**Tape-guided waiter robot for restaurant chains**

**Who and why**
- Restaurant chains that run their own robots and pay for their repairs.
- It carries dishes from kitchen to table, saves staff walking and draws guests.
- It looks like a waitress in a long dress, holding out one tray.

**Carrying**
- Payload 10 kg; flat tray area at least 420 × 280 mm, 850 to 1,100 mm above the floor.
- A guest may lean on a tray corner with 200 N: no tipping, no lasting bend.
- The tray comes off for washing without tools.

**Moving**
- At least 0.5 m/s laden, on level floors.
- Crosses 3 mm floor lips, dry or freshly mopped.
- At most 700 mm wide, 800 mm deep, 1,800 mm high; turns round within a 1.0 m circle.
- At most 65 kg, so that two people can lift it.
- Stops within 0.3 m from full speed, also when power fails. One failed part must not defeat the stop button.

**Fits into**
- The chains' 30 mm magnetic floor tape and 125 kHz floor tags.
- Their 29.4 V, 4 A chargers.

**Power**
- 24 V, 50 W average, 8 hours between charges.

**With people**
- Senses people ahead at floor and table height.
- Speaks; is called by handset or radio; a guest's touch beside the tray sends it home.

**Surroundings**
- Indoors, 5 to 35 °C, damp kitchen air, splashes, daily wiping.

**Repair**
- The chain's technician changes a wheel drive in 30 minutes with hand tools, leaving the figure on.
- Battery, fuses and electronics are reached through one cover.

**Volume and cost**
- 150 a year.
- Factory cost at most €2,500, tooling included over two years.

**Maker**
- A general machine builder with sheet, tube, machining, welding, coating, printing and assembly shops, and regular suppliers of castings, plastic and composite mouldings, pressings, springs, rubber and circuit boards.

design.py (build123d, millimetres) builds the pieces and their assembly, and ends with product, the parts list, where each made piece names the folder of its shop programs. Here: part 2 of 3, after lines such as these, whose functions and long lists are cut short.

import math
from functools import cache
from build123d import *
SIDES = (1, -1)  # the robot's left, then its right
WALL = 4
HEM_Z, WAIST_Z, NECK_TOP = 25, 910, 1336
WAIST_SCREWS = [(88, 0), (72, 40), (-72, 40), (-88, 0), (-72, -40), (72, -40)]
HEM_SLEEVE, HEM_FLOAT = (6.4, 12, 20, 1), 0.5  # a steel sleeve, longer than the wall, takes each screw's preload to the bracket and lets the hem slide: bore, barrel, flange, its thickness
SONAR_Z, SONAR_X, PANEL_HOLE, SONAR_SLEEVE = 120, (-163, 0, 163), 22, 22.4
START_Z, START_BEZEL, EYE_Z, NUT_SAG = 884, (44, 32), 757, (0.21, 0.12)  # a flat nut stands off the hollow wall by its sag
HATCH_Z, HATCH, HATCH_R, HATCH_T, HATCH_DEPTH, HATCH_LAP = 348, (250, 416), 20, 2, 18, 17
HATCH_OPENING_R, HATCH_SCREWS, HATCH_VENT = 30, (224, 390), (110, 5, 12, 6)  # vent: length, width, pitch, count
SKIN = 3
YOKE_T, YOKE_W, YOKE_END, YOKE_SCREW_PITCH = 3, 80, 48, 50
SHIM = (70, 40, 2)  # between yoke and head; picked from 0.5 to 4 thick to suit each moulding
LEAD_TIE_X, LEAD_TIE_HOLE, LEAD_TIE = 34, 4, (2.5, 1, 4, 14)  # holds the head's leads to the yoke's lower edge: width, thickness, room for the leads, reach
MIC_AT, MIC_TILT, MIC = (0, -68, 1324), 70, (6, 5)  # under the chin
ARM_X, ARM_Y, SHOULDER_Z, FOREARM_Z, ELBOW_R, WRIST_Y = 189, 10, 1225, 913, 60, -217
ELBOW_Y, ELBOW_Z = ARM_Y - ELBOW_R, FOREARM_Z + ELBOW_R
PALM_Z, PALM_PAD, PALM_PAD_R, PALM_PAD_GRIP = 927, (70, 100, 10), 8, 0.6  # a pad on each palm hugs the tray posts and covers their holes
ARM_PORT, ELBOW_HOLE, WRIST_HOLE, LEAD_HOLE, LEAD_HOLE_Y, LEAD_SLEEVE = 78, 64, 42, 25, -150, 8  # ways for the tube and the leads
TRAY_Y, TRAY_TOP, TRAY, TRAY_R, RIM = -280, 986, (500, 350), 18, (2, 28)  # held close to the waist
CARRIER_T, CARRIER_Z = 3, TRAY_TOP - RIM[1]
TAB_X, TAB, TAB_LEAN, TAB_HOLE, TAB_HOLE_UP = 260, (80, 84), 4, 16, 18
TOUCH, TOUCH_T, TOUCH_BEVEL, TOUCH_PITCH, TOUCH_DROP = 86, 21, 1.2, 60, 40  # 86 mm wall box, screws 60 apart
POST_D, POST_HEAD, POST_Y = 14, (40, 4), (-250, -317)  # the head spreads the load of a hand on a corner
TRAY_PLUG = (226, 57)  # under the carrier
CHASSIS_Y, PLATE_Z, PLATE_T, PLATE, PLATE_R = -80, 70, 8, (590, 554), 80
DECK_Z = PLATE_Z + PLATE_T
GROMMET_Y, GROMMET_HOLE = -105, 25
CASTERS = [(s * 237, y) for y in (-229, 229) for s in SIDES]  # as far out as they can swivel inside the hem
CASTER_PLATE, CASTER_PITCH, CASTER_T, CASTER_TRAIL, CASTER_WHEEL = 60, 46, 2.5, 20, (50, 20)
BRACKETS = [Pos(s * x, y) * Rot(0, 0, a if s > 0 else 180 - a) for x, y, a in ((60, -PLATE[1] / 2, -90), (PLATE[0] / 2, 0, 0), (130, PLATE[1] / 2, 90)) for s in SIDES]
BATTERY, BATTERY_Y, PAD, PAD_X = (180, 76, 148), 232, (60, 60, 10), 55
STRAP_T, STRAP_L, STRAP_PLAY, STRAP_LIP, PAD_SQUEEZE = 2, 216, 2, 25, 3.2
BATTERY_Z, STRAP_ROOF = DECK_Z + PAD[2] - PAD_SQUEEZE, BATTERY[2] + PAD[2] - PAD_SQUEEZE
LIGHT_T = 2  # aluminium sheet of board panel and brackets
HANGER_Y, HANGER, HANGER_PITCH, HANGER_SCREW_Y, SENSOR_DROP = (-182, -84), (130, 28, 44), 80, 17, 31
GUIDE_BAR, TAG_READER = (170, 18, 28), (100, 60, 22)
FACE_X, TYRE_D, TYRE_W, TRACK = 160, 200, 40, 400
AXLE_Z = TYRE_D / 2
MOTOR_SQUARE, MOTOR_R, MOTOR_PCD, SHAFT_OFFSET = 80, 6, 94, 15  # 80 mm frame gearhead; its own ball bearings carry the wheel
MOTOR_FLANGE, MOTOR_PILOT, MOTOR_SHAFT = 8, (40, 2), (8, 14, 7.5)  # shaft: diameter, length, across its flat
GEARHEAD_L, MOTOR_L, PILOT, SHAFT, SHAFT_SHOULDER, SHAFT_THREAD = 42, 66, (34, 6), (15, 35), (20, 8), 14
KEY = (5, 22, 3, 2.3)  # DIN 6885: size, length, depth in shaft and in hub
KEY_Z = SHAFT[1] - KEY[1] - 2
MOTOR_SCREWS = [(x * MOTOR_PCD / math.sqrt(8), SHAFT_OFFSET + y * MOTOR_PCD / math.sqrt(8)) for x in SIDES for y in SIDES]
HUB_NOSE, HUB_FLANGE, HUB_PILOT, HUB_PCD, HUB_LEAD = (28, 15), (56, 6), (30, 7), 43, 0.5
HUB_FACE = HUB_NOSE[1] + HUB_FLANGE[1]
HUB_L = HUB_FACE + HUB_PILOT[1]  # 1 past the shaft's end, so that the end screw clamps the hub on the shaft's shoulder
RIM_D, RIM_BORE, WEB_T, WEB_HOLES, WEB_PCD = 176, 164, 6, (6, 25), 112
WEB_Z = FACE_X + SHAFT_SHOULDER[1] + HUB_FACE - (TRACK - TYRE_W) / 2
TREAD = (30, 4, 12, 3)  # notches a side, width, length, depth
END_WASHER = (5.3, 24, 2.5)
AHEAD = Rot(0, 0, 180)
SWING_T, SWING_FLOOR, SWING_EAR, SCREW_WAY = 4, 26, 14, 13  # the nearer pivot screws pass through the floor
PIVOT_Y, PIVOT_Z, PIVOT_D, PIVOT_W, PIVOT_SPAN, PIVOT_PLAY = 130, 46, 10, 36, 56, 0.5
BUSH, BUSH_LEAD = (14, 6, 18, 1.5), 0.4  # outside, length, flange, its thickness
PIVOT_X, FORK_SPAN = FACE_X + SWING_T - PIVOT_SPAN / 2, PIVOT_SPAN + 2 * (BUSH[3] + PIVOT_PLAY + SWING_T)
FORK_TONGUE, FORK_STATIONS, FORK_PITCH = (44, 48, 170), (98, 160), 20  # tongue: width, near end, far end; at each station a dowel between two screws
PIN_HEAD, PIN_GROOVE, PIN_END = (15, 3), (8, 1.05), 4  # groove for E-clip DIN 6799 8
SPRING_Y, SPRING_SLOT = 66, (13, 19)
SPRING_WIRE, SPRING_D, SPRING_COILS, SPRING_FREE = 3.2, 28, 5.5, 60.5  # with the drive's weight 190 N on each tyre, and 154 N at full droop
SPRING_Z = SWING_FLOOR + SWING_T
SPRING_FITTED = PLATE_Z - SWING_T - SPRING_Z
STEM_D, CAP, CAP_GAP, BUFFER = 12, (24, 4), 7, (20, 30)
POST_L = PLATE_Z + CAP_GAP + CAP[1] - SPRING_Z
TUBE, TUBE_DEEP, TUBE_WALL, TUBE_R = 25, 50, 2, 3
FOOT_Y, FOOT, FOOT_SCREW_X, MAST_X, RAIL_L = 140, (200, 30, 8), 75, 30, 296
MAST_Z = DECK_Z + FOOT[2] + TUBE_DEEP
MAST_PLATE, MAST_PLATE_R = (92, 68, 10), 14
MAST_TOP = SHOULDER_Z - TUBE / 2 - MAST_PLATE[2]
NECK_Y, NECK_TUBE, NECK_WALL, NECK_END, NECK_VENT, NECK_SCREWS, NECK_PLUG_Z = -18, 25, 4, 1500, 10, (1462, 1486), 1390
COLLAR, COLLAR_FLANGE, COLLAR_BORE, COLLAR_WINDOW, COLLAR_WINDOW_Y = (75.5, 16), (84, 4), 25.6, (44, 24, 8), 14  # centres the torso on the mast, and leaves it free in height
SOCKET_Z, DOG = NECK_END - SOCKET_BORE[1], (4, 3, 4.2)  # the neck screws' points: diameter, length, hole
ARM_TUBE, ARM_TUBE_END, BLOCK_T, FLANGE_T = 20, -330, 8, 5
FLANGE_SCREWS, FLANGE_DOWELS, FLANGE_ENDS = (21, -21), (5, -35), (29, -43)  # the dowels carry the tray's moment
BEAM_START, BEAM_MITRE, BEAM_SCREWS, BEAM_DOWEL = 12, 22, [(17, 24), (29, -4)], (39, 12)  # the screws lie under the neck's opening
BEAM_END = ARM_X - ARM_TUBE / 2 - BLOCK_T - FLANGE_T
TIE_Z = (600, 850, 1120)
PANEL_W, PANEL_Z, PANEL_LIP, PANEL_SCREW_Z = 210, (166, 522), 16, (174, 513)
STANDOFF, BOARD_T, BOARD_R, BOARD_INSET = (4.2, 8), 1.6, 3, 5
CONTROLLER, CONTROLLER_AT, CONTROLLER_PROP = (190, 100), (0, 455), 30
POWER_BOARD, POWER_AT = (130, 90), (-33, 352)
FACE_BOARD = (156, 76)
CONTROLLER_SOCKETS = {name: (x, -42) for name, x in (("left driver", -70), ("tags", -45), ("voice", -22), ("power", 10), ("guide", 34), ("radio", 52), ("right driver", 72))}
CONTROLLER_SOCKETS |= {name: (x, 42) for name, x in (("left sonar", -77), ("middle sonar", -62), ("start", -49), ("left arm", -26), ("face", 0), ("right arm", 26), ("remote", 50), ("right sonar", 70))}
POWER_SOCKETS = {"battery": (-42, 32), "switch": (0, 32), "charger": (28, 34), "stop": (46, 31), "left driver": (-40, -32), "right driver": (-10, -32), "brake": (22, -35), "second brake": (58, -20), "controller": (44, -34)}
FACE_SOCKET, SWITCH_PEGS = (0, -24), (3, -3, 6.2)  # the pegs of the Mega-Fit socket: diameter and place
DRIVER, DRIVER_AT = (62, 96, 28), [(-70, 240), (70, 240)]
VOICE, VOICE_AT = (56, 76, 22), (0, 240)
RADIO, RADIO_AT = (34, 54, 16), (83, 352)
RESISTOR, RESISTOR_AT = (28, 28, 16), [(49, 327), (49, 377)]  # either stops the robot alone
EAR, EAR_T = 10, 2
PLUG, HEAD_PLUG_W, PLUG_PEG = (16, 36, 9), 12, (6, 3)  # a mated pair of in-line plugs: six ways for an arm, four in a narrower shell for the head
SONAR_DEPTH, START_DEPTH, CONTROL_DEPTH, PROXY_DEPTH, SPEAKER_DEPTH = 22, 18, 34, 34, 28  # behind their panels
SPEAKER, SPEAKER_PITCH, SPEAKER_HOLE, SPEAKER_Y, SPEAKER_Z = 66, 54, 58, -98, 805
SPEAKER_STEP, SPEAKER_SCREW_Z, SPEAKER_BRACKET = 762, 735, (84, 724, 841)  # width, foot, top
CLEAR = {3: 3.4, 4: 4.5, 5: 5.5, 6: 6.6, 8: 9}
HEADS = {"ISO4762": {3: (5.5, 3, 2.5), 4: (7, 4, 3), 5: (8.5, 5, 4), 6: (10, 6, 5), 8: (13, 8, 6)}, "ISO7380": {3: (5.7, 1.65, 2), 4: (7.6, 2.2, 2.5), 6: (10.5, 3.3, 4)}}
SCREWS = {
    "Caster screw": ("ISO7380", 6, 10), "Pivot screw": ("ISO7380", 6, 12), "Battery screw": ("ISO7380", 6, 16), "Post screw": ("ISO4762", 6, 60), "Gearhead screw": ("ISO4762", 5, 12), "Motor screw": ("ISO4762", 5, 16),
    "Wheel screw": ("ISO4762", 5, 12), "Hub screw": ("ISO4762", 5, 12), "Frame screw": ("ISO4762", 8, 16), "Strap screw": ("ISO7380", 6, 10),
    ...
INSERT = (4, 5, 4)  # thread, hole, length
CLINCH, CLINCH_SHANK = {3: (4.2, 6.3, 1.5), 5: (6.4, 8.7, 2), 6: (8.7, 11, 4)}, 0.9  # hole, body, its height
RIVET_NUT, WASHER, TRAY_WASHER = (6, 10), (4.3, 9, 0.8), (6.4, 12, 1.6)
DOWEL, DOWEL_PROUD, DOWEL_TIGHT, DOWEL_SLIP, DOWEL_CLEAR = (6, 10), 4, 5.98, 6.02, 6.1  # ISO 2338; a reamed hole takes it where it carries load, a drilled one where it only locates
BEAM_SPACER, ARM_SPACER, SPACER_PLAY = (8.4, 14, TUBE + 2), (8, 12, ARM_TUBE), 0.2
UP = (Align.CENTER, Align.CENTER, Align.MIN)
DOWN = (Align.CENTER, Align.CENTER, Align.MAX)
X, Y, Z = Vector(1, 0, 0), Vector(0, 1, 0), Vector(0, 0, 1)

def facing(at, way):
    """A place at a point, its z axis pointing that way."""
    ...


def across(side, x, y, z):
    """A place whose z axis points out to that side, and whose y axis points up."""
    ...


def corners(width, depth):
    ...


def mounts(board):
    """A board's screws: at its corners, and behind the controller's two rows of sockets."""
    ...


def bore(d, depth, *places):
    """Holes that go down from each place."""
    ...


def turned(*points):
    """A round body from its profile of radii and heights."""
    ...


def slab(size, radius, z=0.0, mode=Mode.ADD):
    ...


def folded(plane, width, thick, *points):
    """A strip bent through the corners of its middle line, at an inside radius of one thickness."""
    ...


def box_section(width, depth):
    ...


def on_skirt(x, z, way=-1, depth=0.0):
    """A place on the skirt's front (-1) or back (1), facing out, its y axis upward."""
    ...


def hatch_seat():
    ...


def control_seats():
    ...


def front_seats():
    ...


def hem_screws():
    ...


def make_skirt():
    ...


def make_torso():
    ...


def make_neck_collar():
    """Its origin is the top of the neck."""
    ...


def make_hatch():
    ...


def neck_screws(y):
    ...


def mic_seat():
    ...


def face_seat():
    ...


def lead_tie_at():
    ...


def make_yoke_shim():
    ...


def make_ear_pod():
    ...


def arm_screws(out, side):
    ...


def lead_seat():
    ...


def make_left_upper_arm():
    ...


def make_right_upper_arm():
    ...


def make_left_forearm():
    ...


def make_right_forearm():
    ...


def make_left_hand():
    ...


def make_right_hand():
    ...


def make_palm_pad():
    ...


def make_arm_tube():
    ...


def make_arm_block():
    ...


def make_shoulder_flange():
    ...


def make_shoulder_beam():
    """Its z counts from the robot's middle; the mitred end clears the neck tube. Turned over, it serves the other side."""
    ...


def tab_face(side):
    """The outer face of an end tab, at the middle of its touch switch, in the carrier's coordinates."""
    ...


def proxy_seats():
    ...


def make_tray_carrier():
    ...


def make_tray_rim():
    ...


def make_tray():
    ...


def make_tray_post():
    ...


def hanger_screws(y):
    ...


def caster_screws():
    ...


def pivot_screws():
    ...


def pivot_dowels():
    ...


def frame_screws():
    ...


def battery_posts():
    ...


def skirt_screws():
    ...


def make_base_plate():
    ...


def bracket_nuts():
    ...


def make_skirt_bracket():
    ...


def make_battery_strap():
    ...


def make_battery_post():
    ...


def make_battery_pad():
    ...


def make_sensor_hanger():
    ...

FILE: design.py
# Drive unit

@cache
def make_right_swing_arm():
    """Its origin is the axle, on the gearhead's face; the floor carries the spring and stiffens the cheek against side loads."""
    floor, pin, half = SWING_FLOOR + SWING_T / 2 - AXLE_Z, PIVOT_Z - AXLE_Z, PIVOT_W / 2
    relief, low, high = floor + 2.5 * SWING_T, SHAFT_OFFSET - MOTOR_SQUARE / 2 - 2, SHAFT_OFFSET + MOTOR_SQUARE / 2 + 2
    side, ear, mid = MOTOR_SQUARE / 2 + 2, pin + SWING_EAR, SWING_T / 2
    with BuildPart() as arm:
        with BuildSketch(Plane.YZ) as cheek:
            Polygon((-side, low), (side - half, relief), (PIVOT_Y + half, relief), (PIVOT_Y + half, ear), (PIVOT_Y - PIVOT_W, ear), (side, high), (-side, high), align=None)
            fillet([v for v in cheek.vertices() if v.X < PIVOT_Y], MOTOR_R)
            Circle(PILOT[0] / 2 + 0.25, mode=Mode.SUBTRACT)
            with Locations(*MOTOR_SCREWS):
                Circle(CLEAR[5] / 2, mode=Mode.SUBTRACT)
        extrude(amount=SWING_T)
        inner = SWING_T - PIVOT_SPAN + mid
        folded(Plane.XZ.offset(-PIVOT_Y), PIVOT_W, SWING_T, (mid, ear), (mid, floor), (inner, floor), (inner, ear))
        folded(Plane.XZ.offset(half - (SPRING_Y + PIVOT_Y) / 2), PIVOT_Y - SPRING_Y, SWING_T, (mid, pin), (mid, floor), (inner + 1.5 * SWING_T, floor))
        bore(SCREW_WAY, SWING_T, *(Pos(PIVOT_X - FACE_X + s * FORK_PITCH / 2, FORK_STATIONS[0], floor + mid) for s in SIDES))
        bore(CLINCH[6][0], SWING_T, Pos(PIVOT_X - FACE_X, SPRING_Y, floor + mid))
        bore(BUSH[0], PIVOT_SPAN, facing((SWING_T, PIVOT_Y, pin), X))
    return arm.part


def make_left_swing_arm():
    return mirror(make_right_swing_arm(), Plane.YZ)


def make_pivot_fork():
    """It hangs under the base plate, its origin over the pin; its tongue is the spring's upper seat and both of the arm's stops."""
    x, pin, (width, near, far) = (FORK_SPAN - SWING_T) / 2, PIVOT_Z - PLATE_Z, FORK_TONGUE
    with BuildPart() as fork:
        folded(Plane.XZ, PIVOT_W, SWING_T, (-x, pin - SWING_EAR), (-x, -SWING_T / 2), (x, -SWING_T / 2), (x, pin - SWING_EAR))
        chamfer(fork.edges().filter_by(Axis.X).group_by(Axis.Z)[0], 8)
        with BuildSketch():
            with Locations((0, (near + far) / 2 - PIVOT_Y)):
                RectangleRounded(width, far - near, 6)
            with Locations((0, SPRING_Y - PIVOT_Y)):
                SlotOverall(*SPRING_SLOT[::-1], rotation=90, mode=Mode.SUBTRACT)
        extrude(amount=-SWING_T)
        bore(PIVOT_D, FORK_SPAN, facing((FORK_SPAN / 2, 0, pin), X))
        bore(CLEAR[6], SWING_T, *(Pos(s * FORK_PITCH / 2, y - PIVOT_Y) for s in SIDES for y in FORK_STATIONS))
        bore(DOWEL_CLEAR, SWING_T, *(Pos(0, y - PIVOT_Y) for y in FORK_STATIONS))
    return fork.part


PIN_D, PIN_CLIP = PIVOT_D - 0.04, FORK_SPAN + 0.5


def make_pivot_pin():
    r, head, groove, end = PIN_D / 2, PIN_HEAD[0] / 2, PIN_GROOVE[0] / 2, PIN_CLIP + PIN_END
    with BuildPart() as pin:
        turned((0, -PIN_HEAD[1]), (head, -PIN_HEAD[1]), (head, 0), (r, 0), (r, PIN_CLIP), (groove, PIN_CLIP), (groove, PIN_CLIP + PIN_GROOVE[1]),
               (r, PIN_CLIP + PIN_GROOVE[1]), (r, end - 1), (r - 1, end), (0, end))
    return pin.part


def make_spring_post():
    r, stem, cap = CLEAR[6] / 2, STEM_D / 2, CAP[0] / 2
    with BuildPart() as post:
        turned((r, 0), (stem - 0.5, 0), (stem, 0.5), (stem, POST_L - CAP[1]), (cap, POST_L - CAP[1]), (cap, POST_L), (r, POST_L))
    return post.part


def make_spring():
    with BuildPart() as spring:
        Cylinder(SPRING_D / 2, SPRING_FITTED, align=UP)
        Hole(SPRING_D / 2 - SPRING_WIRE)
    return spring.part


HUB_PILOT_D = HUB_PILOT[0] - 0.04


def make_hub():
    """Its origin is the face that meets the shoulder of the gearhead's shaft."""
    r, nose, flange, pilot = SHAFT[0] / 2, HUB_NOSE[0] / 2, HUB_FLANGE[0] / 2, HUB_PILOT_D / 2
    with BuildPart() as hub:
        turned((r + HUB_LEAD, 0), (nose - HUB_LEAD, 0), (nose, HUB_LEAD), (nose, HUB_NOSE[1]), (flange, HUB_NOSE[1]), (flange, HUB_FACE),
               (pilot, HUB_FACE), (pilot, HUB_L - HUB_LEAD), (pilot - HUB_LEAD, HUB_L), (r, HUB_L), (r, HUB_LEAD))
        Box(r + KEY[3], KEY[0], HUB_L, align=(Align.MIN, Align.CENTER, Align.MIN), mode=Mode.SUBTRACT)
        with Locations((0, 0, HUB_FACE)), PolarLocations(HUB_PCD / 2, 4, 45):
            Hole(2.5)
    return hub.part


# Frame

def make_frame_foot():
    with BuildPart() as foot:
        Box(*FOOT, align=UP)
        bore(8, FOOT[2], *(Pos(s * FOOT_SCREW_X, 0, FOOT[2]) for s in SIDES))
    return foot.part


def make_frame_rail():
    with BuildPart() as rail:
        extrude(Plane.XZ * box_section(TUBE, TUBE_DEEP), RAIL_L / 2, both=True)
    return rail.part


def make_mast():
    with BuildPart() as mast:
        extrude(box_section(TUBE, TUBE_DEEP), MAST_TOP - MAST_Z)
        bore(RIVET_NUT[0], 2 * TUBE_WALL, facing((0, -TUBE_DEEP / 2, SPEAKER_SCREW_Z - MAST_Z), -Y), *(facing((0, TUBE_DEEP / 2, z - MAST_Z), Y) for z in PANEL_SCREW_Z))
    return mast.part


def make_mast_plate():
    with BuildPart() as plate:
        slab(MAST_PLATE, MAST_PLATE_R)
        bore(NECK_VENT, MAST_PLATE[2], Pos(0, NECK_Y, MAST_PLATE[2]))
        for d, places in ((8, BEAM_SCREWS), (DOWEL[0], [BEAM_DOWEL])):
            bore(d, MAST_PLATE[2], *(Pos(s * x, y, MAST_PLATE[2]) for s in SIDES for x, y in places))
    return plate.part


NECK_Z = MAST_TOP + MAST_PLATE[2]


def neck_plugs():
    """The plugs of the left arm, the right arm and the head stand upright on the neck tube, where a finger reaches them once the head is off."""
    return [Plane(Vector(0, NECK_Y, NECK_PLUG_Z) + out * (NECK_TUBE / 2), x_dir=Z.cross(out), z_dir=out).location for out in (X, -X, Y)]


def make_neck_tube():
    with BuildPart() as tube:
        Cylinder(NECK_TUBE / 2, NECK_END - NECK_Z, align=UP)
        Hole(NECK_TUBE / 2 - NECK_WALL)
        for d, places in ((DOG[2], neck_screws(NECK_Y + NECK_TUBE / 2)), (PLUG_PEG[0], neck_plugs())):
            bore(d, NECK_WALL + 1, *(Pos(0, -NECK_Y, -NECK_Z) * p for p in places))
    return tube.part


# Board panel, boards and loudspeaker bracket

def standoffs():
    return [(x + u, y + v) for board, (x, y) in ((CONTROLLER, CONTROLLER_AT), (POWER_BOARD, POWER_AT)) for u, v in mounts(board)]


def unit_screws():
    units = ((DRIVER, DRIVER_AT[0]), (DRIVER, DRIVER_AT[1]), (VOICE, VOICE_AT), (RADIO, RADIO_AT), *((RESISTOR, at) for at in RESISTOR_AT))
    return [(x, y + s * (size[1] + EAR) / 2) for size, (x, y) in units for s in SIDES]


def panel_screws():
    return [(-s * MAST_X, z) for s in SIDES for z in PANEL_SCREW_Z]


def make_board_panel():
    """Leads pass its sides over the rounded lips."""
    x, mid = (PANEL_W - LIGHT_T) / 2, LIGHT_T / 2
    with BuildPart() as panel:
        folded(Plane.XZ.offset(-sum(PANEL_Z) / 2), PANEL_Z[1] - PANEL_Z[0], LIGHT_T, (-x, -PANEL_LIP), (-x, mid), (x, mid), (x, -PANEL_LIP))
        for d, places in ((CLEAR[4], panel_screws()), (STANDOFF[0], standoffs()), (CLINCH[3][0], unit_screws())):
            bore(d, LIGHT_T, *(Pos(*p, LIGHT_T) for p in places))
    return panel.part


def speaker_seat():
    return Plane((0, SPEAKER_Y, SPEAKER_Z), x_dir=X, z_dir=-Y).location


def make_speaker_bracket():
    (width, foot, top), back, front = SPEAKER_BRACKET, -(TUBE_DEEP + LIGHT_T) / 2, SPEAKER_Y + LIGHT_T / 2
    with BuildPart() as bracket:
        folded(Plane.YZ, width, LIGHT_T, (back, foot), (back, SPEAKER_STEP), (front, SPEAKER_STEP), (front, top))
        bore(SPEAKER_HOLE, LIGHT_T, speaker_seat())
        bore(CLINCH[3][0], LIGHT_T, *(speaker_seat() * Pos(p) for p in corners(SPEAKER_PITCH, SPEAKER_PITCH)))
        bore(CLEAR[4], LIGHT_T, *(facing((s * MAST_X, -TUBE_DEEP / 2, SPEAKER_SCREW_Z), Y) for s in SIDES))
    return bracket.part


def bare_board(size):
    with BuildPart() as board:
        slab((*size, BOARD_T), BOARD_R)
        bore(3.2, BOARD_T, *(Pos(*p, BOARD_T) for p in mounts(size)))
    return board.part


def make_controller_board():
    return bare_board(CONTROLLER)


def make_power_board():
    (x, y), (d, u, v) = POWER_SOCKETS["switch"], SWITCH_PEGS
    with BuildPart() as board:
        add(bare_board(POWER_BOARD))
        bore(d, BOARD_T, *(Pos(x + u, y + s * v, BOARD_T) for s in SIDES))
    return board.part


def make_face_board():
    return bare_board(FACE_BOARD)


# Bought parts, modelled to their outer sizes

@cache
def make_screw(standard, d, length):
    head, high, key = HEADS[standard][d]
    with BuildPart() as screw:
        top = [(head / 2, 0.9 * high), (0.45 * head, high)] if standard == "ISO4762" else [(head / 2, 0.15 * high), (0.45 * head, 0.4 * high), (0.33 * head, 0.78 * high), (0.6 * key, high)]
        turned((0, -length), (0.4 * d, -length), (d / 2, 0.1 * d - length), (d / 2, 0), (head / 2, 0), *top, (0, high))
        with BuildSketch(Plane.XY.offset(high)):
            RegularPolygon(key / 2, 6, major_radius=False)
        extrude(amount=-0.55 * high, mode=Mode.SUBTRACT)
    return screw.part


@cache
def make_ring(inner, outer, length, align=UP):
    with BuildPart() as ring:
        Cylinder(outer / 2, length, align=align)
        Hole(inner / 2)
    return ring.part


def make_hem_sleeve():
    inner, barrel, flange, thick = HEM_SLEEVE
    return make_round((inner / 2, -WALL - HEM_FLOAT), (barrel / 2, -WALL - HEM_FLOAT), (barrel / 2, 0), (flange / 2, 0), (flange / 2, thick), (inner / 2, thick))


def make_nut(d, flats, thick):
    with BuildPart() as nut:
        with BuildSketch():
            RegularPolygon(flats / 2, 6, major_radius=False)
            Circle(d / 2, mode=Mode.SUBTRACT)
        extrude(amount=thick)
    return nut.part


def make_round(*profile):
    with BuildPart() as part:
        turned(*profile)
    return part.part


def make_gearhead():
    with BuildPart() as case:
        with BuildSketch():
            with Locations((0, SHAFT_OFFSET)):
                RectangleRounded(MOTOR_SQUARE, MOTOR_SQUARE, MOTOR_R)
        extrude(amount=-GEARHEAD_L)
        Cylinder(PILOT[0] / 2 - 0.03, PILOT[1], align=UP)
        bore(72, GEARHEAD_L - 12, Pos(0, SHAFT_OFFSET, -6))
        bore(SHAFT_SHOULDER[0] + 0.1, 14, Pos(0, 0, 8))
        bore(14.1, 6, Pos(0, SHAFT_OFFSET, 6 - GEARHEAD_L))
        bore(MOTOR_PILOT[0] + 0.06, MOTOR_PILOT[1] + 0.5, facing((0, SHAFT_OFFSET, -GEARHEAD_L), -Z))
        bore(5, 12, *MOTOR_SCREWS, *(facing((*p, -GEARHEAD_L), -Z) for p in MOTOR_SCREWS))
    return case.part


def make_output_shaft():
    r, collar, floor = SHAFT[0] / 2, SHAFT_SHOULDER[0] / 2, SHAFT[1] - SHAFT_THREAD
    with BuildPart() as shaft:
        turned((0, -20), (19, -20), (19, -6.1), (collar, -6.1), (collar, SHAFT_SHOULDER[1]), (r, SHAFT_SHOULDER[1]), (r, SHAFT[1] - 1), (r - 1, SHAFT[1]), (2.5, SHAFT[1]), (2.5, floor), (0, floor))
        with Locations((SHAFT[0] / 2 - KEY[2], 0, KEY_Z)):
            Box(KEY[0], KEY[0], KEY[1], align=(Align.MIN, Align.CENTER, Align.MIN), mode=Mode.SUBTRACT)
    return shaft.part


def motor_shaft(mode=Mode.ADD):
    d, length, flat = MOTOR_SHAFT
    with BuildSketch(Plane.XY.offset(MOTOR_PILOT[1])) as section:
        Circle(d / 2)
        with Locations((flat, 0)):
            Rectangle(d, d, mode=Mode.SUBTRACT)
    extrude(section.sketch, length - MOTOR_PILOT[1], mode=mode)


def make_input_pinion():
    with BuildPart() as pinion:
        turned((0, 3), (7, 3), (7, 16), (4, 16), (4, GEARHEAD_L - 20.5), (0, GEARHEAD_L - 20.5))
        motor_shaft(Mode.SUBTRACT)
    return pinion.part


def make_key():
    with BuildPart() as key:
        Box(KEY[0], KEY[0], KEY[1], align=(Align.MIN, Align.CENTER, Align.MIN))
    return key.part


def make_motor_stator():
    with BuildPart() as stator:
        slab((MOTOR_SQUARE, MOTOR_SQUARE, -MOTOR_FLANGE), MOTOR_R)
        turned((0, 0), (38, 0), (38, 4 - MOTOR_L), (34, -MOTOR_L), (0, -MOTOR_L))
        Cylinder(MOTOR_PILOT[0] / 2, MOTOR_PILOT[1], align=UP)
        bore(41, MOTOR_L - 18, Pos(0, 0, -8))
        bore(MOTOR_SHAFT[0] + 0.1, MOTOR_L - 1, Pos(0, 0, MOTOR_PILOT[1]))
        bore(CLEAR[5], MOTOR_FLANGE, *((x, y - SHAFT_OFFSET) for x, y in MOTOR_SCREWS))
    return stator.part


def make_motor_rotor():
    r = MOTOR_SHAFT[0] / 2
    with BuildPart() as rotor:
        turned((0, 4 - MOTOR_L), (r, 4 - MOTOR_L), (r, 10.1 - MOTOR_L), (20, 10.1 - MOTOR_L), (20, -8.1), (r, -8.1), (r, MOTOR_PILOT[1]), (0, MOTOR_PILOT[1]))
        motor_shaft()
    return rotor.part


def make_wheel():
    rim, inner, pilot, web = RIM_D / 2, RIM_BORE / 2, HUB_PILOT[0] / 2, WEB_Z + WEB_T
    with BuildPart() as wheel:
        turned((inner, 0), (rim, 0), (rim, TYRE_W), (inner, TYRE_W), (inner, web), (pilot, web), (pilot, WEB_Z + 0.5), (pilot + 0.5, WEB_Z), (inner, WEB_Z))
        with PolarLocations(HUB_PCD / 2, 4, 45):
            Hole(CLEAR[5] / 2)
        with PolarLocations(WEB_PCD / 2, WEB_HOLES[0]):
            Hole(WEB_HOLES[1] / 2)
    return wheel.part


def make_tyre():
    count, width, length, depth = TREAD
    with BuildPart() as tyre:
        Cylinder(TYRE_D / 2, TYRE_W, align=UP)
        fillet(tyre.edges().filter_by(GeomType.CIRCLE), 5)
        Hole(RIM_D / 2)
        with Locations((0, 0, 0), (0, 0, TYRE_W)), PolarLocations(TYRE_D / 2, count):
            Box(2 * depth, width, 2 * length, mode=Mode.SUBTRACT)
    return tyre.part


def make_pivot_bush():
    r, seat, flange = PIVOT_D / 2, BUSH[0] / 2 + 0.02, BUSH[2] / 2
    return make_round((r, -BUSH[1]), (seat - BUSH_LEAD, -BUSH[1]), (seat, 2 * BUSH_LEAD - BUSH[1]), (seat, 0), (flange, 0), (flange, BUSH[3]), (r + BUSH_LEAD, BUSH[3]), (r, BUSH[3] - BUSH_LEAD))


def make_dowel():
    r = DOWEL[0] / 2
    return make_round((0, 0), (r - 0.3, 0), (r, 1), (r, DOWEL[1] - 1), (r - 0.3, DOWEL[1]), (0, DOWEL[1]))


def make_neck_screw():
    """A set screw M6 x 12 with a dog point; its origin is the shoulder behind the point."""
    with BuildPart() as screw:
        turned((0, -DOG[1]), (DOG[0] / 2 - 0.3, -DOG[1]), (DOG[0] / 2, 0.3 - DOG[1]), (DOG[0] / 2, 0), (3, 0), (3, 12 - DOG[1]), (0, 12 - DOG[1]))
        with BuildSketch(Plane.XY.offset(12 - DOG[1])):
            RegularPolygon(1.5, 6, major_radius=False)
        extrude(amount=-3.5, mode=Mode.SUBTRACT)
    return screw.part


def make_plug(width):
    """Both halves and their latch; the ribbed peg points down from the mounting face."""
    length, high = PLUG[1:]
    with BuildPart() as plug:
        slab((width - 2, length, high - 1), 1)
        slab((width, length / 2, high), 1)
        with Locations((0, 0, high)):
            Box(4, length / 3, 2, align=UP)
        Cylinder(PLUG_PEG[0] / 2 + 0.2, PLUG_PEG[1], align=DOWN)
    return plug.part


def make_clip():
    with BuildPart() as clip:
        with BuildSketch():
            Circle(8)
            Circle(PIN_GROOVE[0] / 2, mode=Mode.SUBTRACT)
            Rectangle(10, 6.9, align=(Align.MIN, Align.CENTER), mode=Mode.SUBTRACT)
        extrude(amount=1)
    return clip.part


def make_caster_plate():
    with BuildPart() as plate:
        slab((CASTER_PLATE, CASTER_PLATE, -CASTER_T), 6)
        turned((0, 0), (19, 0), (19, -7), (5, -7), (5, -10.6), (7, -10.6), (7, -12), (0, -12))
        bore(6.5, CASTER_T, *corners(CASTER_PITCH, CASTER_PITCH))
    return plate.part


def make_caster_fork():
    hub, gap = CASTER_WHEEL[0] / 2 - PLATE_Z, CASTER_WHEEL[1] / 2 + 0.3
    with BuildPart() as fork:
        turned((5.05, -7.05), (20, -7.05), (20, -10.5), (5.05, -10.5))
        for s in SIDES:
            with BuildSketch(Plane.YZ.offset(s * gap)) as leg:
                Polygon((-14, -9), (14, -9), (CASTER_TRAIL + 9, hub - 7), (CASTER_TRAIL - 6, hub - 7), align=None)
                fillet(leg.vertices().group_by(Axis.Y)[0], 4)
            extrude(amount=2.5, dir=s * X)
        with Locations(facing((0, CASTER_TRAIL, hub), X)):
            Cylinder(3, 2 * gap + 8)
    return fork.part


def make_caster_wheel():
    with BuildPart() as wheel:
        Cylinder(CASTER_WHEEL[0] / 2, CASTER_WHEEL[1])
        fillet(wheel.edges().filter_by(GeomType.CIRCLE), 4)
        Hole(3.05)
    return wheel.part


def make_battery():
    with BuildPart() as pack:
        slab(BATTERY, 6)
    return pack.part


def make_floor_sensor(size):
    """Its z axis points from the mounting face to the hanger."""
    with BuildPart() as sensor:
        slab((size[0], size[2], -size[1]), 3)
        bore(4, 9, *((s * HANGER_PITCH / 2, 0) for s in SIDES))
    return sensor.part


def make_cased_unit(size, fins=0):
    with BuildPart() as unit:
        slab((size[0], size[1] + 2 * EAR, EAR_T), 3)
        slab((size[0] - 1, size[1], size[2] - 5), 2)
        with Locations((0, 0, size[2] - 5)):
            Box(10, size[1] - 14, 5, align=UP)
            with Locations(*[(s * (11 + 6 * k), 0) for s in SIDES for k in range(fins)] or [(0, 0)]):
                Box(2, size[1] - 14, 5, align=UP)
        bore(CLEAR[3], EAR_T, *(Pos(0, s * (size[1] + EAR) / 2, EAR_T) for s in SIDES))
    return unit.part


def make_loudspeaker():
    with BuildPart() as speaker:
        slab((SPEAKER, SPEAKER, 2), 6)
        turned((0, 0), (SPEAKER_HOLE / 2 - 0.5, 0), (SPEAKER_HOLE / 2 - 0.5, -3), (17, -16), (18, -16), (18, -SPEAKER_DEPTH), (0, -SPEAKER_DEPTH))
        with Locations((0, 0, 2)):
            Cone(8, 27, 12, align=DOWN, mode=Mode.SUBTRACT)
        bore(CLEAR[3], 2, *(Pos(*p, 2) for p in corners(SPEAKER_PITCH, SPEAKER_PITCH)))
    return speaker.part


def make_touch_case():
    with BuildPart() as case:
        slab((TOUCH, TOUCH, TOUCH_T), 4)
        chamfer(case.faces().sort_by(Axis.Z)[-1].edges(), TOUCH_BEVEL)
        slab((TOUCH - 4, TOUCH - 4, -2), 2.5, TOUCH_T, Mode.SUBTRACT)
        bore(4, 9, *(Pos(s * TOUCH_PITCH / 2, 0, 9) for s in SIDES))
    return case.part


def make_touch_glass():
    with BuildPart() as glass:
        slab((TOUCH - 4.2, TOUCH - 4.2, 2.5), 2.4)
    return glass.part


def make_panel_unit(hole, depth, *front):
    """A barrel that goes through a panel, with the profile of what stands in front of it."""
    return make_round((0, -depth), (hole / 2 - 1, -depth), (hole / 2, 1 - depth), (hole / 2, 0), *front)


def make_start_button():
    r, high = START_BEZEL[0] / 2, START_BEZEL[1] / 2
    with BuildPart() as button:
        add(make_panel_unit(PANEL_HOLE, START_DEPTH, (r + 1, 0), (r + 1, 1), (18, 4.5), (12, 6), (11.5, 4), (11, 6), (0, 7)))
        with BuildSketch():
            Ellipse(r, high)
        extrude(amount=START_DEPTH + 1, both=True, mode=Mode.INTERSECT)
    return button.part


def make_sleeve_grommet(hole, length):
    r = hole / 2
    return make_round((r - 2, -1.5), (r + 1.5, -1.5), (r + 1.5, 0), (r + 0.15, 0), (r + 0.15, length), (r - 2, length))


@cache
def make_clinch_nut(d):
    hole, body, high = CLINCH[d]
    return make_round((d / 2, -CLINCH_SHANK), (hole / 2, -CLINCH_SHANK), (hole / 2, 0), (body / 2, 0), (body / 2, high), (d / 2, high))


def make_cable_tie():
    with BuildPart() as tie:
        with BuildSketch():
            with Locations((0, 2.75)):
                RectangleRounded(2 * MAST_X + TUBE + 2.4, TUBE_DEEP + 7.9, TUBE_R + 1.2)
                RectangleRounded(2 * MAST_X + TUBE, TUBE_DEEP + 5.5, TUBE_R, mode=Mode.SUBTRACT)
        extrude(amount=4.8)
    return tie.part


def make_lead_tie():
    width, thick, room, reach = LEAD_TIE
    with BuildPart() as tie:
        with BuildSketch(Plane.YZ), Locations(((YOKE_T - room) / 2, reach / 2)):
            RectangleRounded(YOKE_T + room + 2 * thick, reach + 2 * thick, thick)
            Rectangle(YOKE_T + room, reach, mode=Mode.SUBTRACT)
        extrude(amount=width / 2, both=True)
    return tie.part


# Places

CHASSIS = Pos(0, CHASSIS_Y, 0)
TRAY_AT = Pos(0, TRAY_Y, CARRIER_Z)
PANEL_AT = Plane((0, TUBE_DEEP / 2, 0), x_dir=-X, z_dir=Y).location


def axle(side, out=0.0):
    return across(side, FACE_X + out, CHASSIS_Y, AXLE_Z)


def pivot(side, x):
    return across(side, x, CHASSIS_Y - PIVOT_Y, PIVOT_Z)


def shoulder(side, x):
    return across(side, x, ARM_Y, SHOULDER_Z)


def under(places, z=PLATE_Z):
    return [CHASSIS * facing((*p, z), -Z) for p in places]


def sensor_seat(k):
    return CHASSIS * Plane((0, HANGER_Y[k], PLATE_Z - SENSOR_DROP), x_dir=X, z_dir=Y).location


def tray_plugs():
    return [TRAY_AT * Pos(s * TRAY_PLUG[0], TRAY_PLUG[1], -CARRIER_T) * Rot(0, 180, 0) for s in SIDES]


def point(place, x=0.0, y=0.0, z=0.0):
    return (place * Pos(x, y, z)).position


def way(place, length=1.0):
    return point(place, 0, 0, length) - place.position


def lead(d, colour, *corners_passed, moving=None):
    """A cable through corners, each rounded to four diameters where there is room; its first stretch may ride on a moving body."""
    points = [Vector(p) for p in corners_passed]
    runs = [(b - a).normalized() for a, b in zip(points, points[1:])]
    through = [[moving or "frame", points[0], runs[0]]]
    for before, p, after, come, go in zip(points, points[1:], points[2:], runs, runs[1:]):
        room = min((p - before).length * (0.9 if before is points[0] else 0.48), (after - p).length * (0.9 if after is points[-1] else 0.48))
        reach = min(room, 4 * d * max(math.tan(math.radians(come.get_angle(go)) / 2), 0.6))
        through += [[moving if moving and p is points[1] else "frame", p + run * step, run] for run, step in ((come, -reach), (go, reach))]
    through.append(["frame", points[-1], runs[-1]])
    return {"d": d, "finish": colour + " rubber", "through": [[body, [round(v, 2) for v in p], [round(v, 3) for v in run]] for body, p, run in through]}


def socket(board, name, rise):
    """The last two corners of a lead that runs into a socket on the controller or the power board, from a height above the panel."""
    (x, y), (u, v) = (CONTROLLER_AT, CONTROLLER_SOCKETS[name]) if board == "controller" else (POWER_AT, POWER_SOCKETS[name])
    return point(PANEL_AT, x + u, y + v, rise), point(PANEL_AT, x + u, y + v, STANDOFF[1] + BOARD_T)


def terminal(at, size, y, rise):
    """The same on the terminal strip of a cased unit."""
    return point(PANEL_AT, at[0], at[1] + y, rise), point(PANEL_AT, at[0], at[1] + y, LIGHT_T + size[2])


def plug_end(seat, end, run, lane=0.0):
    """The last two corners of a lead that runs into one end of an in-line plug."""
    return [point(seat, lane, end * (PLUG[1] / 2 + out), PLUG[2] / 2) for out in (run, 0)]


def over_panel(corner, y):
    """From in front of the panel over its top edge, to a corner behind it."""
    return (corner.X, y, PANEL_Z[1] + 22), (corner.X, corner.Y, PANEL_Z[1] + 22)


def loom(x, lane, neck):
    """Down from the neck collar, round the mast plate and under the ties behind the masts."""
    back = TUBE_DEEP / 2 + 2.75
    return [(neck, COLLAR_WINDOW_Y - 4, NECK_TOP + 10), (neck, COLLAR_WINDOW_Y - 4, NECK_TOP - 36), (lane, 42, SHOULDER_Z + 25), (lane, 42, MAST_TOP - 15), (x, back, MAST_TOP - 60), (x, back, PANEL_Z[1] + 45)]


def arm_way(side):
    """From the plug under the tray through forearm and upper arm, behind the shoulder beam and up through the neck collar."""
    outer, behind = ARM_X + 17, ARM_Y + TUBE_DEEP / 2 + 3
    return [(side * x, y, z) for x, y, z in (
        (ARM_X + 1, LEAD_HOLE_Y - 8, CARRIER_Z - 8), (ARM_X + 1, LEAD_HOLE_Y + 8, FOREARM_Z + 15), (ARM_X + 1, LEAD_HOLE_Y + 38, FOREARM_Z + 16), (outer + 1, LEAD_HOLE_Y + 66, FOREARM_Z + 15), (outer, ELBOW_Y - 4, FOREARM_Z),
        (outer, ARM_Y - 35, FOREARM_Z), (outer, ARM_Y, FOREARM_Z + 35), (outer, ARM_Y, 1040), (outer - 2, ARM_Y + 17, 1085), (ARM_X - 12, ARM_Y + 20, 1150), (BEAM_END - 6, behind, 1182),
        (BEAM_END - 6, behind, SHOULDER_Z), (40, behind, SHOULDER_Z), (30, behind, SHOULDER_Z + 45), (16, COLLAR_WINDOW_Y + 4, NECK_TOP - 32), (16, COLLAR_WINDOW_Y + 4, NECK_PLUG_Z + 38))]


def service_loop(lane):
    """From the tie on the yoke, 600 of lead lie in a bight in the back of the head: enough to lift the head off, lay it on the tray and undo its plug with both hands."""
    tie, rise = lead_tie_at() + (0, -LEAD_TIE[2] / 2, LEAD_TIE[3] / 2 + lane), NECK_PLUG_Z + PLUG[1] / 2
    bight = [(78, 45, -8), (34, 86, -8), (-40, 86, -8), (-82, 40, -8), (-82, -40, -12), (-48, -40, -24), (-52, 44, -24)]
    return [tie, tie + X * (24 + lane), (tie.X + 24 + lane, tie.Y, rise - 10 + lane), *((x, y, rise + z + lane) for x, y, z in bight),
            (-lane, 56, rise + 2), (-lane, 34, rise + 30), *plug_end(neck_plugs()[2], 1, 30, lane)]

def cables():
    stop, switch, charge = control_seats()
    pack, round_side = CHASSIS_Y + BATTERY_Y - BATTERY[1] / 2, PANEL_W / 2 + 14
    top, end = socket("power", "battery", 88)
    leads = [lead(7, "red", (top.X - 14, pack, 200), (top.X - 14, pack - 32, 200), (top.X - 14, top.Y, 300), top, end),
             lead(6, "grey", *socket("power", "controller", 44)[::-1], point(PANEL_AT, 28, POWER_AT[1] + 20, 44), *socket("controller", "power", 44)),
             *(lead(5, "red", *socket("power", name, 58)[::-1], *terminal(at, RESISTOR, 0, 58)) for name, at in zip(("brake", "second brake"), RESISTOR_AT))]
    for seat, name, d, rise in ((switch, "switch", 6, 84), (stop, "stop", 4, 88), (charge, "charger", 5, 64)):
        bend, (top, end) = point(seat, z=-CONTROL_DEPTH - 26), socket("power", name, rise)
        leads.append(lead(d, "red", point(seat, z=-CONTROL_DEPTH), bend, (bend.X, bend.Y, 660), (top.X, top.Y, 560), top, end))
    for k, (s, side) in enumerate(zip(SIDES, ("left", "right"))):
        motor, at = point(axle(s), 0, SHAFT_OFFSET + 38, 20 - GEARHEAD_L - MOTOR_L), DRIVER_AT[k]
        top, end = terminal(at, DRIVER, -28, 58)
        leads += [lead(7, "black", motor, (motor.X, motor.Y, top.Z), (s * (round_side + 10), motor.Y, top.Z), (s * (round_side + 10), top.Y, top.Z), top, end, moving=f"{side} swing"),
                  lead(6, "red", *socket("power", f"{side} driver", 56)[::-1], *terminal(at, DRIVER, 28, 56)),
                  lead(4, "grey", *socket("controller", f"{side} driver", 68)[::-1], point(PANEL_AT, -s * 96, 370, 68), *terminal(at, DRIVER, 0, 68))]
        tab, eye = TRAY_AT * tab_face(s) * Pos(0, TAB_HOLE_UP), point(TRAY_AT * proxy_seats()[k], z=-PROXY_DEPTH)
        tray, neck, between = tray_plugs()[k], neck_plugs()[k], sum(POST_Y) / 2
        top, end = socket("controller", f"{side} arm", 44)
        leads += [lead(4, "black", point(tab), point(tab, z=-20), *plug_end(tray, -1, 18, -3 * s)),
                  lead(4, "black", eye, eye + Y * 40, (s * (ARM_X - 45), between, CARRIER_Z - 12), (s * (ARM_X + 22), between, CARRIER_Z - 12), *plug_end(tray, -1, 20, 3 * s)),
                  lead(5, "black", *plug_end(tray, 1, 13)[::-1], *arm_way(s), *plug_end(neck, 1, 20)),
                  lead(5, "black", *plug_end(neck, -1, 10)[::-1], *loom(s * 26, s * 14, s * 16), (top.X, top.Y, PANEL_Z[1] + 10), top, end)]
    for x, side in zip(SONAR_X, ("right", "middle", "left")):
        seat, (top, end) = on_skirt(x, SONAR_Z), socket("controller", f"{side} sonar", 44)
        leads.append(lead(4, "black", point(seat, z=-SONAR_DEPTH), point(seat, z=-SONAR_DEPTH - 30), (top.X, -170, 260), (top.X, -45, 400), *over_panel(top, -45), top, end))
    for z, depth, name in ((START_Z, START_DEPTH, "start"), (EYE_Z, SONAR_DEPTH, "remote")):
        bend, (top, end) = point(on_skirt(0, z), z=-depth - 18), socket("controller", name, 44)
        leads.append(lead(3, "black", point(on_skirt(0, z), z=-depth), bend, (top.X, bend.Y + 6, bend.Z - 4), (top.X, -10, bend.Z - 30), *over_panel(top, -10), top, end))
    low, hole, bar = PLATE_Z - SENSOR_DROP, CHASSIS_Y + GROMMET_Y, CHASSIS_Y + HANGER_Y[0]
    for s, name, start in ((-1, "guide", [(-76, bar, low), (-76, bar + 20, low), (-58, hole - 16, low + 17)]), (1, "tags", [(TAG_READER[0] / 2, hole - 20, low), (76, hole - 20, low), (76, hole, low + 17)])):
        top, end = socket("controller", name, 54)
        leads.append(lead(4, "black", *start, (s * 4, hole, low + 17), (s * 4, hole, 200), (s * round_side, -20, top.Z - 14), (s * round_side, top.Y, top.Z - 14), top, end))
    magnet, face, neck = point(speaker_seat(), z=-SPEAKER_DEPTH), point(face_seat(), *FACE_SOCKET), neck_plugs()[2]
    lamp, lights, voice = socket("controller", "face", 44), service_loop(3), service_loop(-3)
    return leads + [
        lead(4, "grey", face, lights[0] - X * LEAD_TIE_X, *lights[1:]),
        lead(3, "black", point(mic_seat(), z=-MIC[1]), point(mic_seat(), z=-40), (-12, -50, NECK_PLUG_Z), voice[0] - X * (LEAD_TIE_X + 12), *voice[1:]),
        lead(4, "grey", *plug_end(neck, -1, 10, -3)[::-1], *loom(4, 4, 4), (0, lamp[0].Y, PANEL_Z[1] + 10), *lamp),
        lead(3, "black", *plug_end(neck, -1, 10, 3)[::-1], *loom(-4, -4, -4), point(PANEL_AT, 4, PANEL_Z[1], 74), *terminal(VOICE_AT, VOICE, 0, 74)),
        lead(4, "black", magnet, (-11, 10, magnet.Z), (-11, 10, PANEL_Z[1] + 22), point(PANEL_AT, 20, PANEL_Z[1] + 22, 94), point(PANEL_AT, 20, 300, 94), *terminal(VOICE_AT, VOICE, -22, 80)),
        lead(4, "grey", *socket("controller", "voice", 64)[::-1], *terminal(VOICE_AT, VOICE, 22, 64)),
        lead(4, "grey", *socket("controller", "radio", 40)[::-1], *terminal(RADIO_AT, RADIO, 0, 40))]


if __name__ == "__main__":
    screw = {name: make_screw(*size) for name, size in SCREWS.items()}
    flip, wheel_face = Rot(180, 0, 0), SHAFT_SHOULDER[1] + HUB_FACE
    caster_plate, caster_fork, caster_wheel, fork, pad, hanger = make_caster_plate(), make_caster_fork(), make_caster_wheel(), make_pivot_fork(), make_battery_pad(), make_sensor_hanger()
    gearhead, output, stator, rotor, key, hub, bush = make_gearhead(), make_output_shaft(), make_motor_stator(), make_motor_rotor(), make_key(), make_hub(), make_pivot_bush()
    wheel, tyre, pin, clip, post, spring, bracket = make_wheel(), make_tyre(), make_pivot_pin(), make_clip(), make_spring_post(), make_spring(), make_skirt_bracket()
    foot, rail, mast, tie, driver, dowel, plug = make_frame_foot(), make_frame_rail(), make_mast(), make_cable_tie(), make_cased_unit(DRIVER, 4), make_dowel(), make_plug(PLUG[0])
    arm_tube, block, flange, beam, tray_post, battery_post = make_arm_tube(), make_arm_block(), make_shoulder_flange(), make_shoulder_beam(), make_tray_post(), make_battery_post()
    pod, shim, touch_case, touch_glass, panel_nut, barrel_nut = make_ear_pod(), make_yoke_shim(), make_touch_case(), make_touch_glass(), make_nut(PANEL_HOLE, 27, 4), make_nut(18, 24, 4)
    grommet = make_round((8, -2), (13.8, -2), (13.8, 0), (GROMMET_HOLE / 2, 0), (GROMMET_HOLE / 2, PLATE_T), (15, PLATE_T), (15, PLATE_T + 2), (8, PLATE_T + 2))
    sonar = make_panel_unit(SONAR_SLEEVE, SONAR_DEPTH, (13, 0), (13, 2), (12, 3.5), (8.5, 3.5), (8, 2.5), (0, 2.5))
    eye = make_panel_unit(PANEL_HOLE, SONAR_DEPTH, (14, 0), (14, 1.5), (12, 3.5), (7, 4), (7, 2.5), (4, 4), (0, 4.5))
    stop = make_panel_unit(PANEL_HOLE, CONTROL_DEPTH, (15, 0), (15, 8), (9, 8), (9, 14), (20, 14), (20, 20), (15, 25), (0, 27))
    switch = make_panel_unit(PANEL_HOLE, CONTROL_DEPTH, (14, 0), (14, 3), (10, 4), (10, 7), (0, 7))
    charge = make_panel_unit(PANEL_HOLE, CONTROL_DEPTH, (14, 0), (14, 3), (9.5, 3), (9.5, 10), (7, 10), (7, 1), (0, 1))
    proximity = make_panel_unit(18, PROXY_DEPTH, (11, 0), (11, 4), (9, 4), (9, 12), (7, 12), (7, 11), (0, 11))
    arms, rivet_nut = [Pos(s * ARM_X, 0, 0) for s in SIDES], make_ring(4, *RIVET_NUT, DOWN)
    face_mounts, yoke_inside = [face_seat() * Pos(p) for p in mounts(FACE_BOARD)], -SKIN - SHIM[2] - YOKE_T
    spring_seats = [CHASSIS * Pos(s * PIVOT_X, -SPRING_Y, SPRING_Z) for s in SIDES]
    assembly = Compound(children=[
        CHASSIS * Pos(0, 0, PLATE_Z) * make_base_plate(),  # Base plate-1
        *[CHASSIS * Pos(*p, PLATE_Z) * caster_plate for p in CASTERS],  # Caster plate
        *[CHASSIS * Pos(*p, PLATE_Z) * caster_fork for p in CASTERS],  # Caster fork
        *[CHASSIS * facing((x, y + CASTER_TRAIL, CASTER_WHEEL[0] / 2), X) * caster_wheel for x, y in CASTERS],  # Caster wheel
        *[p * screw["Caster screw"] for p in under(caster_screws(), PLATE_Z - CASTER_T)],  # Caster screw
        *[CHASSIS * Pos(0, y, PLATE_Z) * hanger for y in HANGER_Y],  # Sensor hanger
        sensor_seat(0) * make_floor_sensor(GUIDE_BAR),  # Guide sensor-1
        sensor_seat(1) * make_floor_sensor(TAG_READER),  # Tag reader-1
        *[sensor_seat(k) * Pos(s * HANGER_PITCH / 2, 0, LIGHT_T) * screw["Sensor screw"] for k in (0, 1) for s in SIDES],  # Sensor screw
        *[p * screw["Hanger screw"] for y in HANGER_Y for p in under(hanger_screws(y), PLATE_Z - LIGHT_T)],  # Hanger screw
        CHASSIS * Pos(0, GROMMET_Y, PLATE_Z) * grommet,  # Grommet-1
        *[CHASSIS * Pos(*p, PLATE_Z - DOWEL_PROUD) * dowel for p in pivot_dowels()],  # Dowel
        *[CHASSIS * Pos(s * PIVOT_X, -PIVOT_Y, PLATE_Z) * AHEAD * fork for s in SIDES],  # Pivot fork
        *[p * screw["Pivot screw"] for p in under(pivot_screws(), PLATE_Z - SWING_T)],  # Pivot screw
        Pos(FACE_X, CHASSIS_Y, AXLE_Z) * AHEAD * make_left_swing_arm(),  # Left swing arm-1
        Pos(-FACE_X, CHASSIS_Y, AXLE_Z) * AHEAD * make_right_swing_arm(),  # Right swing arm-1
        *[p * bush for s in SIDES for p in (pivot(s, PIVOT_X + PIVOT_SPAN / 2), pivot(s, PIVOT_X - PIVOT_SPAN / 2) * flip)],  # Pivot bush
        *[pivot(s, PIVOT_X - FORK_SPAN / 2) * pin for s in SIDES],  # Pivot pin
        *[pivot(s, PIVOT_X - FORK_SPAN / 2 + PIN_CLIP) * Rot(0, 0, -90) * clip for s in SIDES],  # Pivot clip
        *[p * spring for p in spring_seats],  # Spring
        *[p * post for p in spring_seats],  # Spring post
        *[p * make_ring(STEM_D - 0.3, *BUFFER) for p in spring_seats],  # Buffer
        *[p * Pos(0, 0, POST_L) * screw["Post screw"] for p in spring_seats],  # Post screw
        *[p * Pos(0, 0, -SWING_T) * flip * make_clinch_nut(6) for p in spring_seats],  # Post nut
        *[axle(s) * gearhead for s in SIDES],  # Gearhead
        *[axle(s) * output for s in SIDES],  # Output shaft
        *[axle(s, -GEARHEAD_L) * Pos(0, SHAFT_OFFSET) * stator for s in SIDES],  # Motor stator
        *[axle(s, -GEARHEAD_L) * Pos(0, SHAFT_OFFSET) * rotor for s in SIDES],  # Motor rotor
        *[axle(s, -GEARHEAD_L) * Pos(0, SHAFT_OFFSET) * make_input_pinion() for s in SIDES],  # Input pinion
        *[axle(s, -GEARHEAD_L - MOTOR_FLANGE) * Pos(p) * flip * screw["Motor screw"] for s in SIDES for p in MOTOR_SCREWS],  # Motor screw
        *[axle(s, KEY_Z) * Pos(SHAFT[0] / 2 - KEY[2], 0) * key for s in SIDES],  # Key
        *[axle(s, SWING_T) * Pos(p) * screw["Gearhead screw"] for s in SIDES for p in MOTOR_SCREWS],  # Gearhead screw
        *[axle(s, SHAFT_SHOULDER[1]) * hub for s in SIDES],  # Hub
        *[axle(s, SHAFT_SHOULDER[1] + HUB_L) * make_ring(*END_WASHER) for s in SIDES],  # End washer
        *[axle(s, SHAFT_SHOULDER[1] + HUB_L + END_WASHER[2]) * screw["Hub screw"] for s in SIDES],  # Hub screw
        *[axle(s, wheel_face - WEB_Z) * wheel for s in SIDES],  # Wheel
        *[axle(s, wheel_face - WEB_Z) * tyre for s in SIDES],  # Tyre
        *[axle(s, wheel_face + WEB_T) * p * screw["Wheel screw"] for s in SIDES for p in PolarLocations(HUB_PCD / 2, 4, 45)],  # Wheel screw
        *[CHASSIS * Pos(0, s * FOOT_Y, DECK_Z) * foot for s in SIDES],  # Frame foot
        *[CHASSIS * Pos(s * MAST_X, 0, MAST_Z - TUBE_DEEP / 2) * rail for s in SIDES],  # Frame rail
        *[Pos(s * MAST_X, 0, MAST_Z) * mast for s in SIDES],  # Mast
        Pos(0, 0, MAST_TOP) * make_mast_plate(),  # Mast plate-1
        *[Pos(s * BEAM_DOWEL[0], BEAM_DOWEL[1], NECK_Z + DOWEL_PROUD - DOWEL[1]) * dowel for s in SIDES],  # Dowel
        Pos(0, NECK_Y, NECK_Z) * make_neck_tube(),  # Neck tube-1
        *[p * screw["Frame screw"] for p in under(frame_screws())],  # Frame screw
        *[CHASSIS * Pos(s * PAD_X, BATTERY_Y, DECK_Z) * pad for s in SIDES],  # Battery pad
        CHASSIS * Pos(0, BATTERY_Y, BATTERY_Z) * make_battery(),  # Battery-1
        *[CHASSIS * Pos(*p, DECK_Z) * battery_post for p in battery_posts()],  # Battery post
        *[p * screw["Battery screw"] for p in under(battery_posts())],  # Battery screw
        CHASSIS * Pos(0, BATTERY_Y, DECK_Z + STRAP_ROOF) * make_battery_strap(),  # Battery strap-1
        *[CHASSIS * Pos(*p, DECK_Z + STRAP_ROOF + STRAP_T) * screw["Strap screw"] for p in battery_posts()],  # Strap screw
        PANEL_AT * make_board_panel(),  # Board panel-1
        *[PANEL_AT * Pos(*p, LIGHT_T) * screw["Panel screw"] for p in panel_screws()],  # Panel screw
        *[PANEL_AT * Pos(p) * make_ring(3, *STANDOFF) for p in standoffs()],  # Standoff
        PANEL_AT * Pos(*CONTROLLER_AT, STANDOFF[1]) * make_controller_board(),  # Controller board-1
        PANEL_AT * Pos(*POWER_AT, STANDOFF[1]) * make_power_board(),  # Power board-1
        *[PANEL_AT * Pos(*p, STANDOFF[1] + BOARD_T) * screw["Board screw"] for p in standoffs()],  # Board screw
        *[PANEL_AT * Pos(*p, LIGHT_T) * driver for p in DRIVER_AT],  # Motor driver
        PANEL_AT * Pos(*VOICE_AT, LIGHT_T) * make_cased_unit(VOICE),  # Voice module-1
        PANEL_AT * Pos(*RADIO_AT, LIGHT_T) * make_cased_unit(RADIO),  # Radio-1
        *[PANEL_AT * Pos(*p, LIGHT_T) * make_cased_unit(RESISTOR, 1) for p in RESISTOR_AT],  # Brake resistor
        *[PANEL_AT * Pos(*p, LIGHT_T + EAR_T) * screw["Unit screw"] for p in unit_screws()],  # Unit screw
        Pos() * make_speaker_bracket(),  # Speaker bracket-1
        *[facing((s * MAST_X, -TUBE_DEEP / 2 - LIGHT_T, SPEAKER_SCREW_Z), -Y) * screw["Mast screw"] for s in SIDES],  # Mast screw
        speaker_seat() * make_loudspeaker(),  # Loudspeaker-1
        *[speaker_seat() * Pos(*p, 2) * screw["Speaker screw"] for p in corners(SPEAKER_PITCH, SPEAKER_PITCH)],  # Speaker screw
        *[PANEL_AT * Pos(p) * flip * make_clinch_nut(3) for p in unit_screws()],  # Clinch nut
        *[speaker_seat() * Pos(*p, -LIGHT_T) * flip * make_clinch_nut(3) for p in corners(SPEAKER_PITCH, SPEAKER_PITCH)],  # Clinch nut
        *[Pos(0, 0, z) * tie for z in TIE_Z],  # Cable tie
        Pos() * make_skirt(),  # Skirt-1
        *[CHASSIS * Pos(0, 0, DECK_Z) * b * bracket for b in BRACKETS],  # Skirt bracket
        *[CHASSIS * Pos(0, 0, DECK_Z) * b * p * make_clinch_nut(6) for b in BRACKETS for p in bracket_nuts()],  # Bracket nut
        *[p * make_hem_sleeve() for p in hem_screws()],  # Hem sleeve
        *[p * Pos(0, 0, HEM_SLEEVE[3]) * screw["Hem screw"] for p in hem_screws()],  # Hem screw
        *[p * screw["Skirt screw"] for p in under(skirt_screws())],  # Skirt screw
        *[on_skirt(x, SONAR_Z) * sonar for x in SONAR_X],  # Ultrasonic sensor
        on_skirt(0, EYE_Z) * eye,  # Remote receiver-1
        on_skirt(0, START_Z) * make_start_button(),  # Start button-1
        control_seats()[0] * stop,  # Stop button-1
        control_seats()[1] * switch,  # Main switch-1
        control_seats()[2] * charge,  # Charge socket-1
        *[p * Pos(0, 0, -WALL - sag) * flip * panel_nut for p, sag in zip(control_seats() + front_seats(), (0, 0, 0, *NUT_SAG))],  # Panel nut
        *[hatch_seat() * Pos(p) * make_ring(*INSERT, DOWN) for p in corners(*HATCH_SCREWS)],  # Shell insert
        *[facing((*p, WAIST_Z), -Z) * make_ring(*INSERT, DOWN) for p in WAIST_SCREWS],  # Shell insert
        hatch_seat() * make_hatch(),  # Hatch-1
        *[hatch_seat() * Pos(*p, HATCH_T) * screw["Hatch screw"] for p in corners(*HATCH_SCREWS)],  # Hatch screw
        Pos() * make_torso(),  # Torso-1
        *[facing((*p, WAIST_Z - WALL), -Z) * make_ring(*WASHER) for p in WAIST_SCREWS],  # Waist washer
        *[facing((*p, WAIST_Z - WALL - WASHER[2]), -Z) * screw["Waist screw"] for p in WAIST_SCREWS],  # Waist screw
        *[a * arm_tube for a in arms],  # Arm tube
        *[shoulder(s, BEAM_END + FLANGE_T) * block for s in SIDES],  # Arm block
        *[shoulder(s, BEAM_END) * flange for s in SIDES],  # Shoulder flange
        *[shoulder(s, 0) * Rot(0, 0, turn) * beam for s, turn in zip(SIDES, (0, 180))],  # Shoulder beam
        *[shoulder(s, BEAM_END + FLANGE_T - DOWEL_PROUD) * Pos(0, y) * dowel for s in SIDES for y in FLANGE_DOWELS],  # Dowel
        *[shoulder(s, BEAM_END) * Pos(0, y) * flip * screw["Flange screw"] for s in SIDES for y in FLANGE_SCREWS],  # Flange screw
        *[Pos(s * x, y, NECK_Z + BEAM_SPACER[2]) * screw["Shoulder screw"] for s in SIDES for x, y in BEAM_SCREWS],  # Shoulder screw
        arms[0] * make_left_upper_arm(),  # Left upper arm-1
        arms[1] * make_right_upper_arm(),  # Right upper arm-1
        arms[0] * make_left_forearm(),  # Left forearm-1
        arms[1] * make_right_forearm(),  # Right forearm-1
        *[a * lead_seat() * flip * make_sleeve_grommet(LEAD_HOLE, LEAD_SLEEVE) for a in arms],  # Arm grommet
        *[a * p * screw["Arm screw"] for a, s in zip(arms, SIDES) for p in arm_screws(SKIN, s)],  # Arm screw
        *[a * p * rivet_nut for a, s in zip(arms, SIDES) for p in arm_screws(0, s)],  # Rivet nut
        *[facing((s * MAST_X, -TUBE_DEEP / 2, SPEAKER_SCREW_Z), -Y) * rivet_nut for s in SIDES],  # Rivet nut
        *[PANEL_AT * Pos(p) * rivet_nut for p in panel_screws()],  # Rivet nut
        *[Pos(s * x, y, NECK_Z) * make_ring(*BEAM_SPACER) for s in SIDES for x, y in BEAM_SCREWS],  # Beam spacer
        *[a * Pos(0, y, FOREARM_Z - ARM_TUBE / 2) * make_ring(*ARM_SPACER) for a in arms for y in POST_Y],  # Arm spacer
        arms[0] * make_left_hand(),  # Left hand-1
        arms[1] * make_right_hand(),  # Right hand-1
        TRAY_AT * make_tray_carrier(),  # Tray carrier-1
        TRAY_AT * make_tray_rim(),  # Tray rim-1
        TRAY_AT * make_tray(),  # Tray-1
        *[a * Pos(0, y, FOREARM_Z + ARM_TUBE / 2) * tray_post for a in arms for y in POST_Y],  # Tray post
        *[a * Pos(0, sum(POST_Y) / 2, PALM_Z) * make_palm_pad() for a in arms],  # Palm pad
        *[a * facing((0, y, FOREARM_Z - ARM_TUBE / 2), -Z) * make_ring(*TRAY_WASHER) for a in arms for y in POST_Y],  # Tray washer
        *[a * facing((0, y, FOREARM_Z - ARM_TUBE / 2 - TRAY_WASHER[2]), -Z) * screw["Tray screw"] for a in arms for y in POST_Y],  # Tray screw
        *[TRAY_AT * tab_face(s) * touch_case for s in SIDES],  # Touch switch case
        *[TRAY_AT * tab_face(s) * Pos(0, 0, TOUCH_T - 2) * touch_glass for s in SIDES],  # Touch switch glass
        *[TRAY_AT * tab_face(s) * Pos(k * TOUCH_PITCH / 2, 0, -CARRIER_T) * flip * screw["Touch screw"] for s in SIDES for k in SIDES],  # Touch screw
        *[TRAY_AT * tab_face(s) * Pos(0, TAB_HOLE_UP, -CARRIER_T) * make_sleeve_grommet(TAB_HOLE, CARRIER_T) for s in SIDES],  # Tab grommet
        *[TRAY_AT * p * proximity for p in proxy_seats()],  # Proximity switch
        *[TRAY_AT * p * Pos(0, 0, -CARRIER_T) * flip * barrel_nut for p in proxy_seats()],  # Barrel nut
        Pos(0, 0, NECK_TOP) * make_neck_collar(),  # Neck collar-1
        *[p * plug for p in neck_plugs()[:2] + tray_plugs()],  # Plug
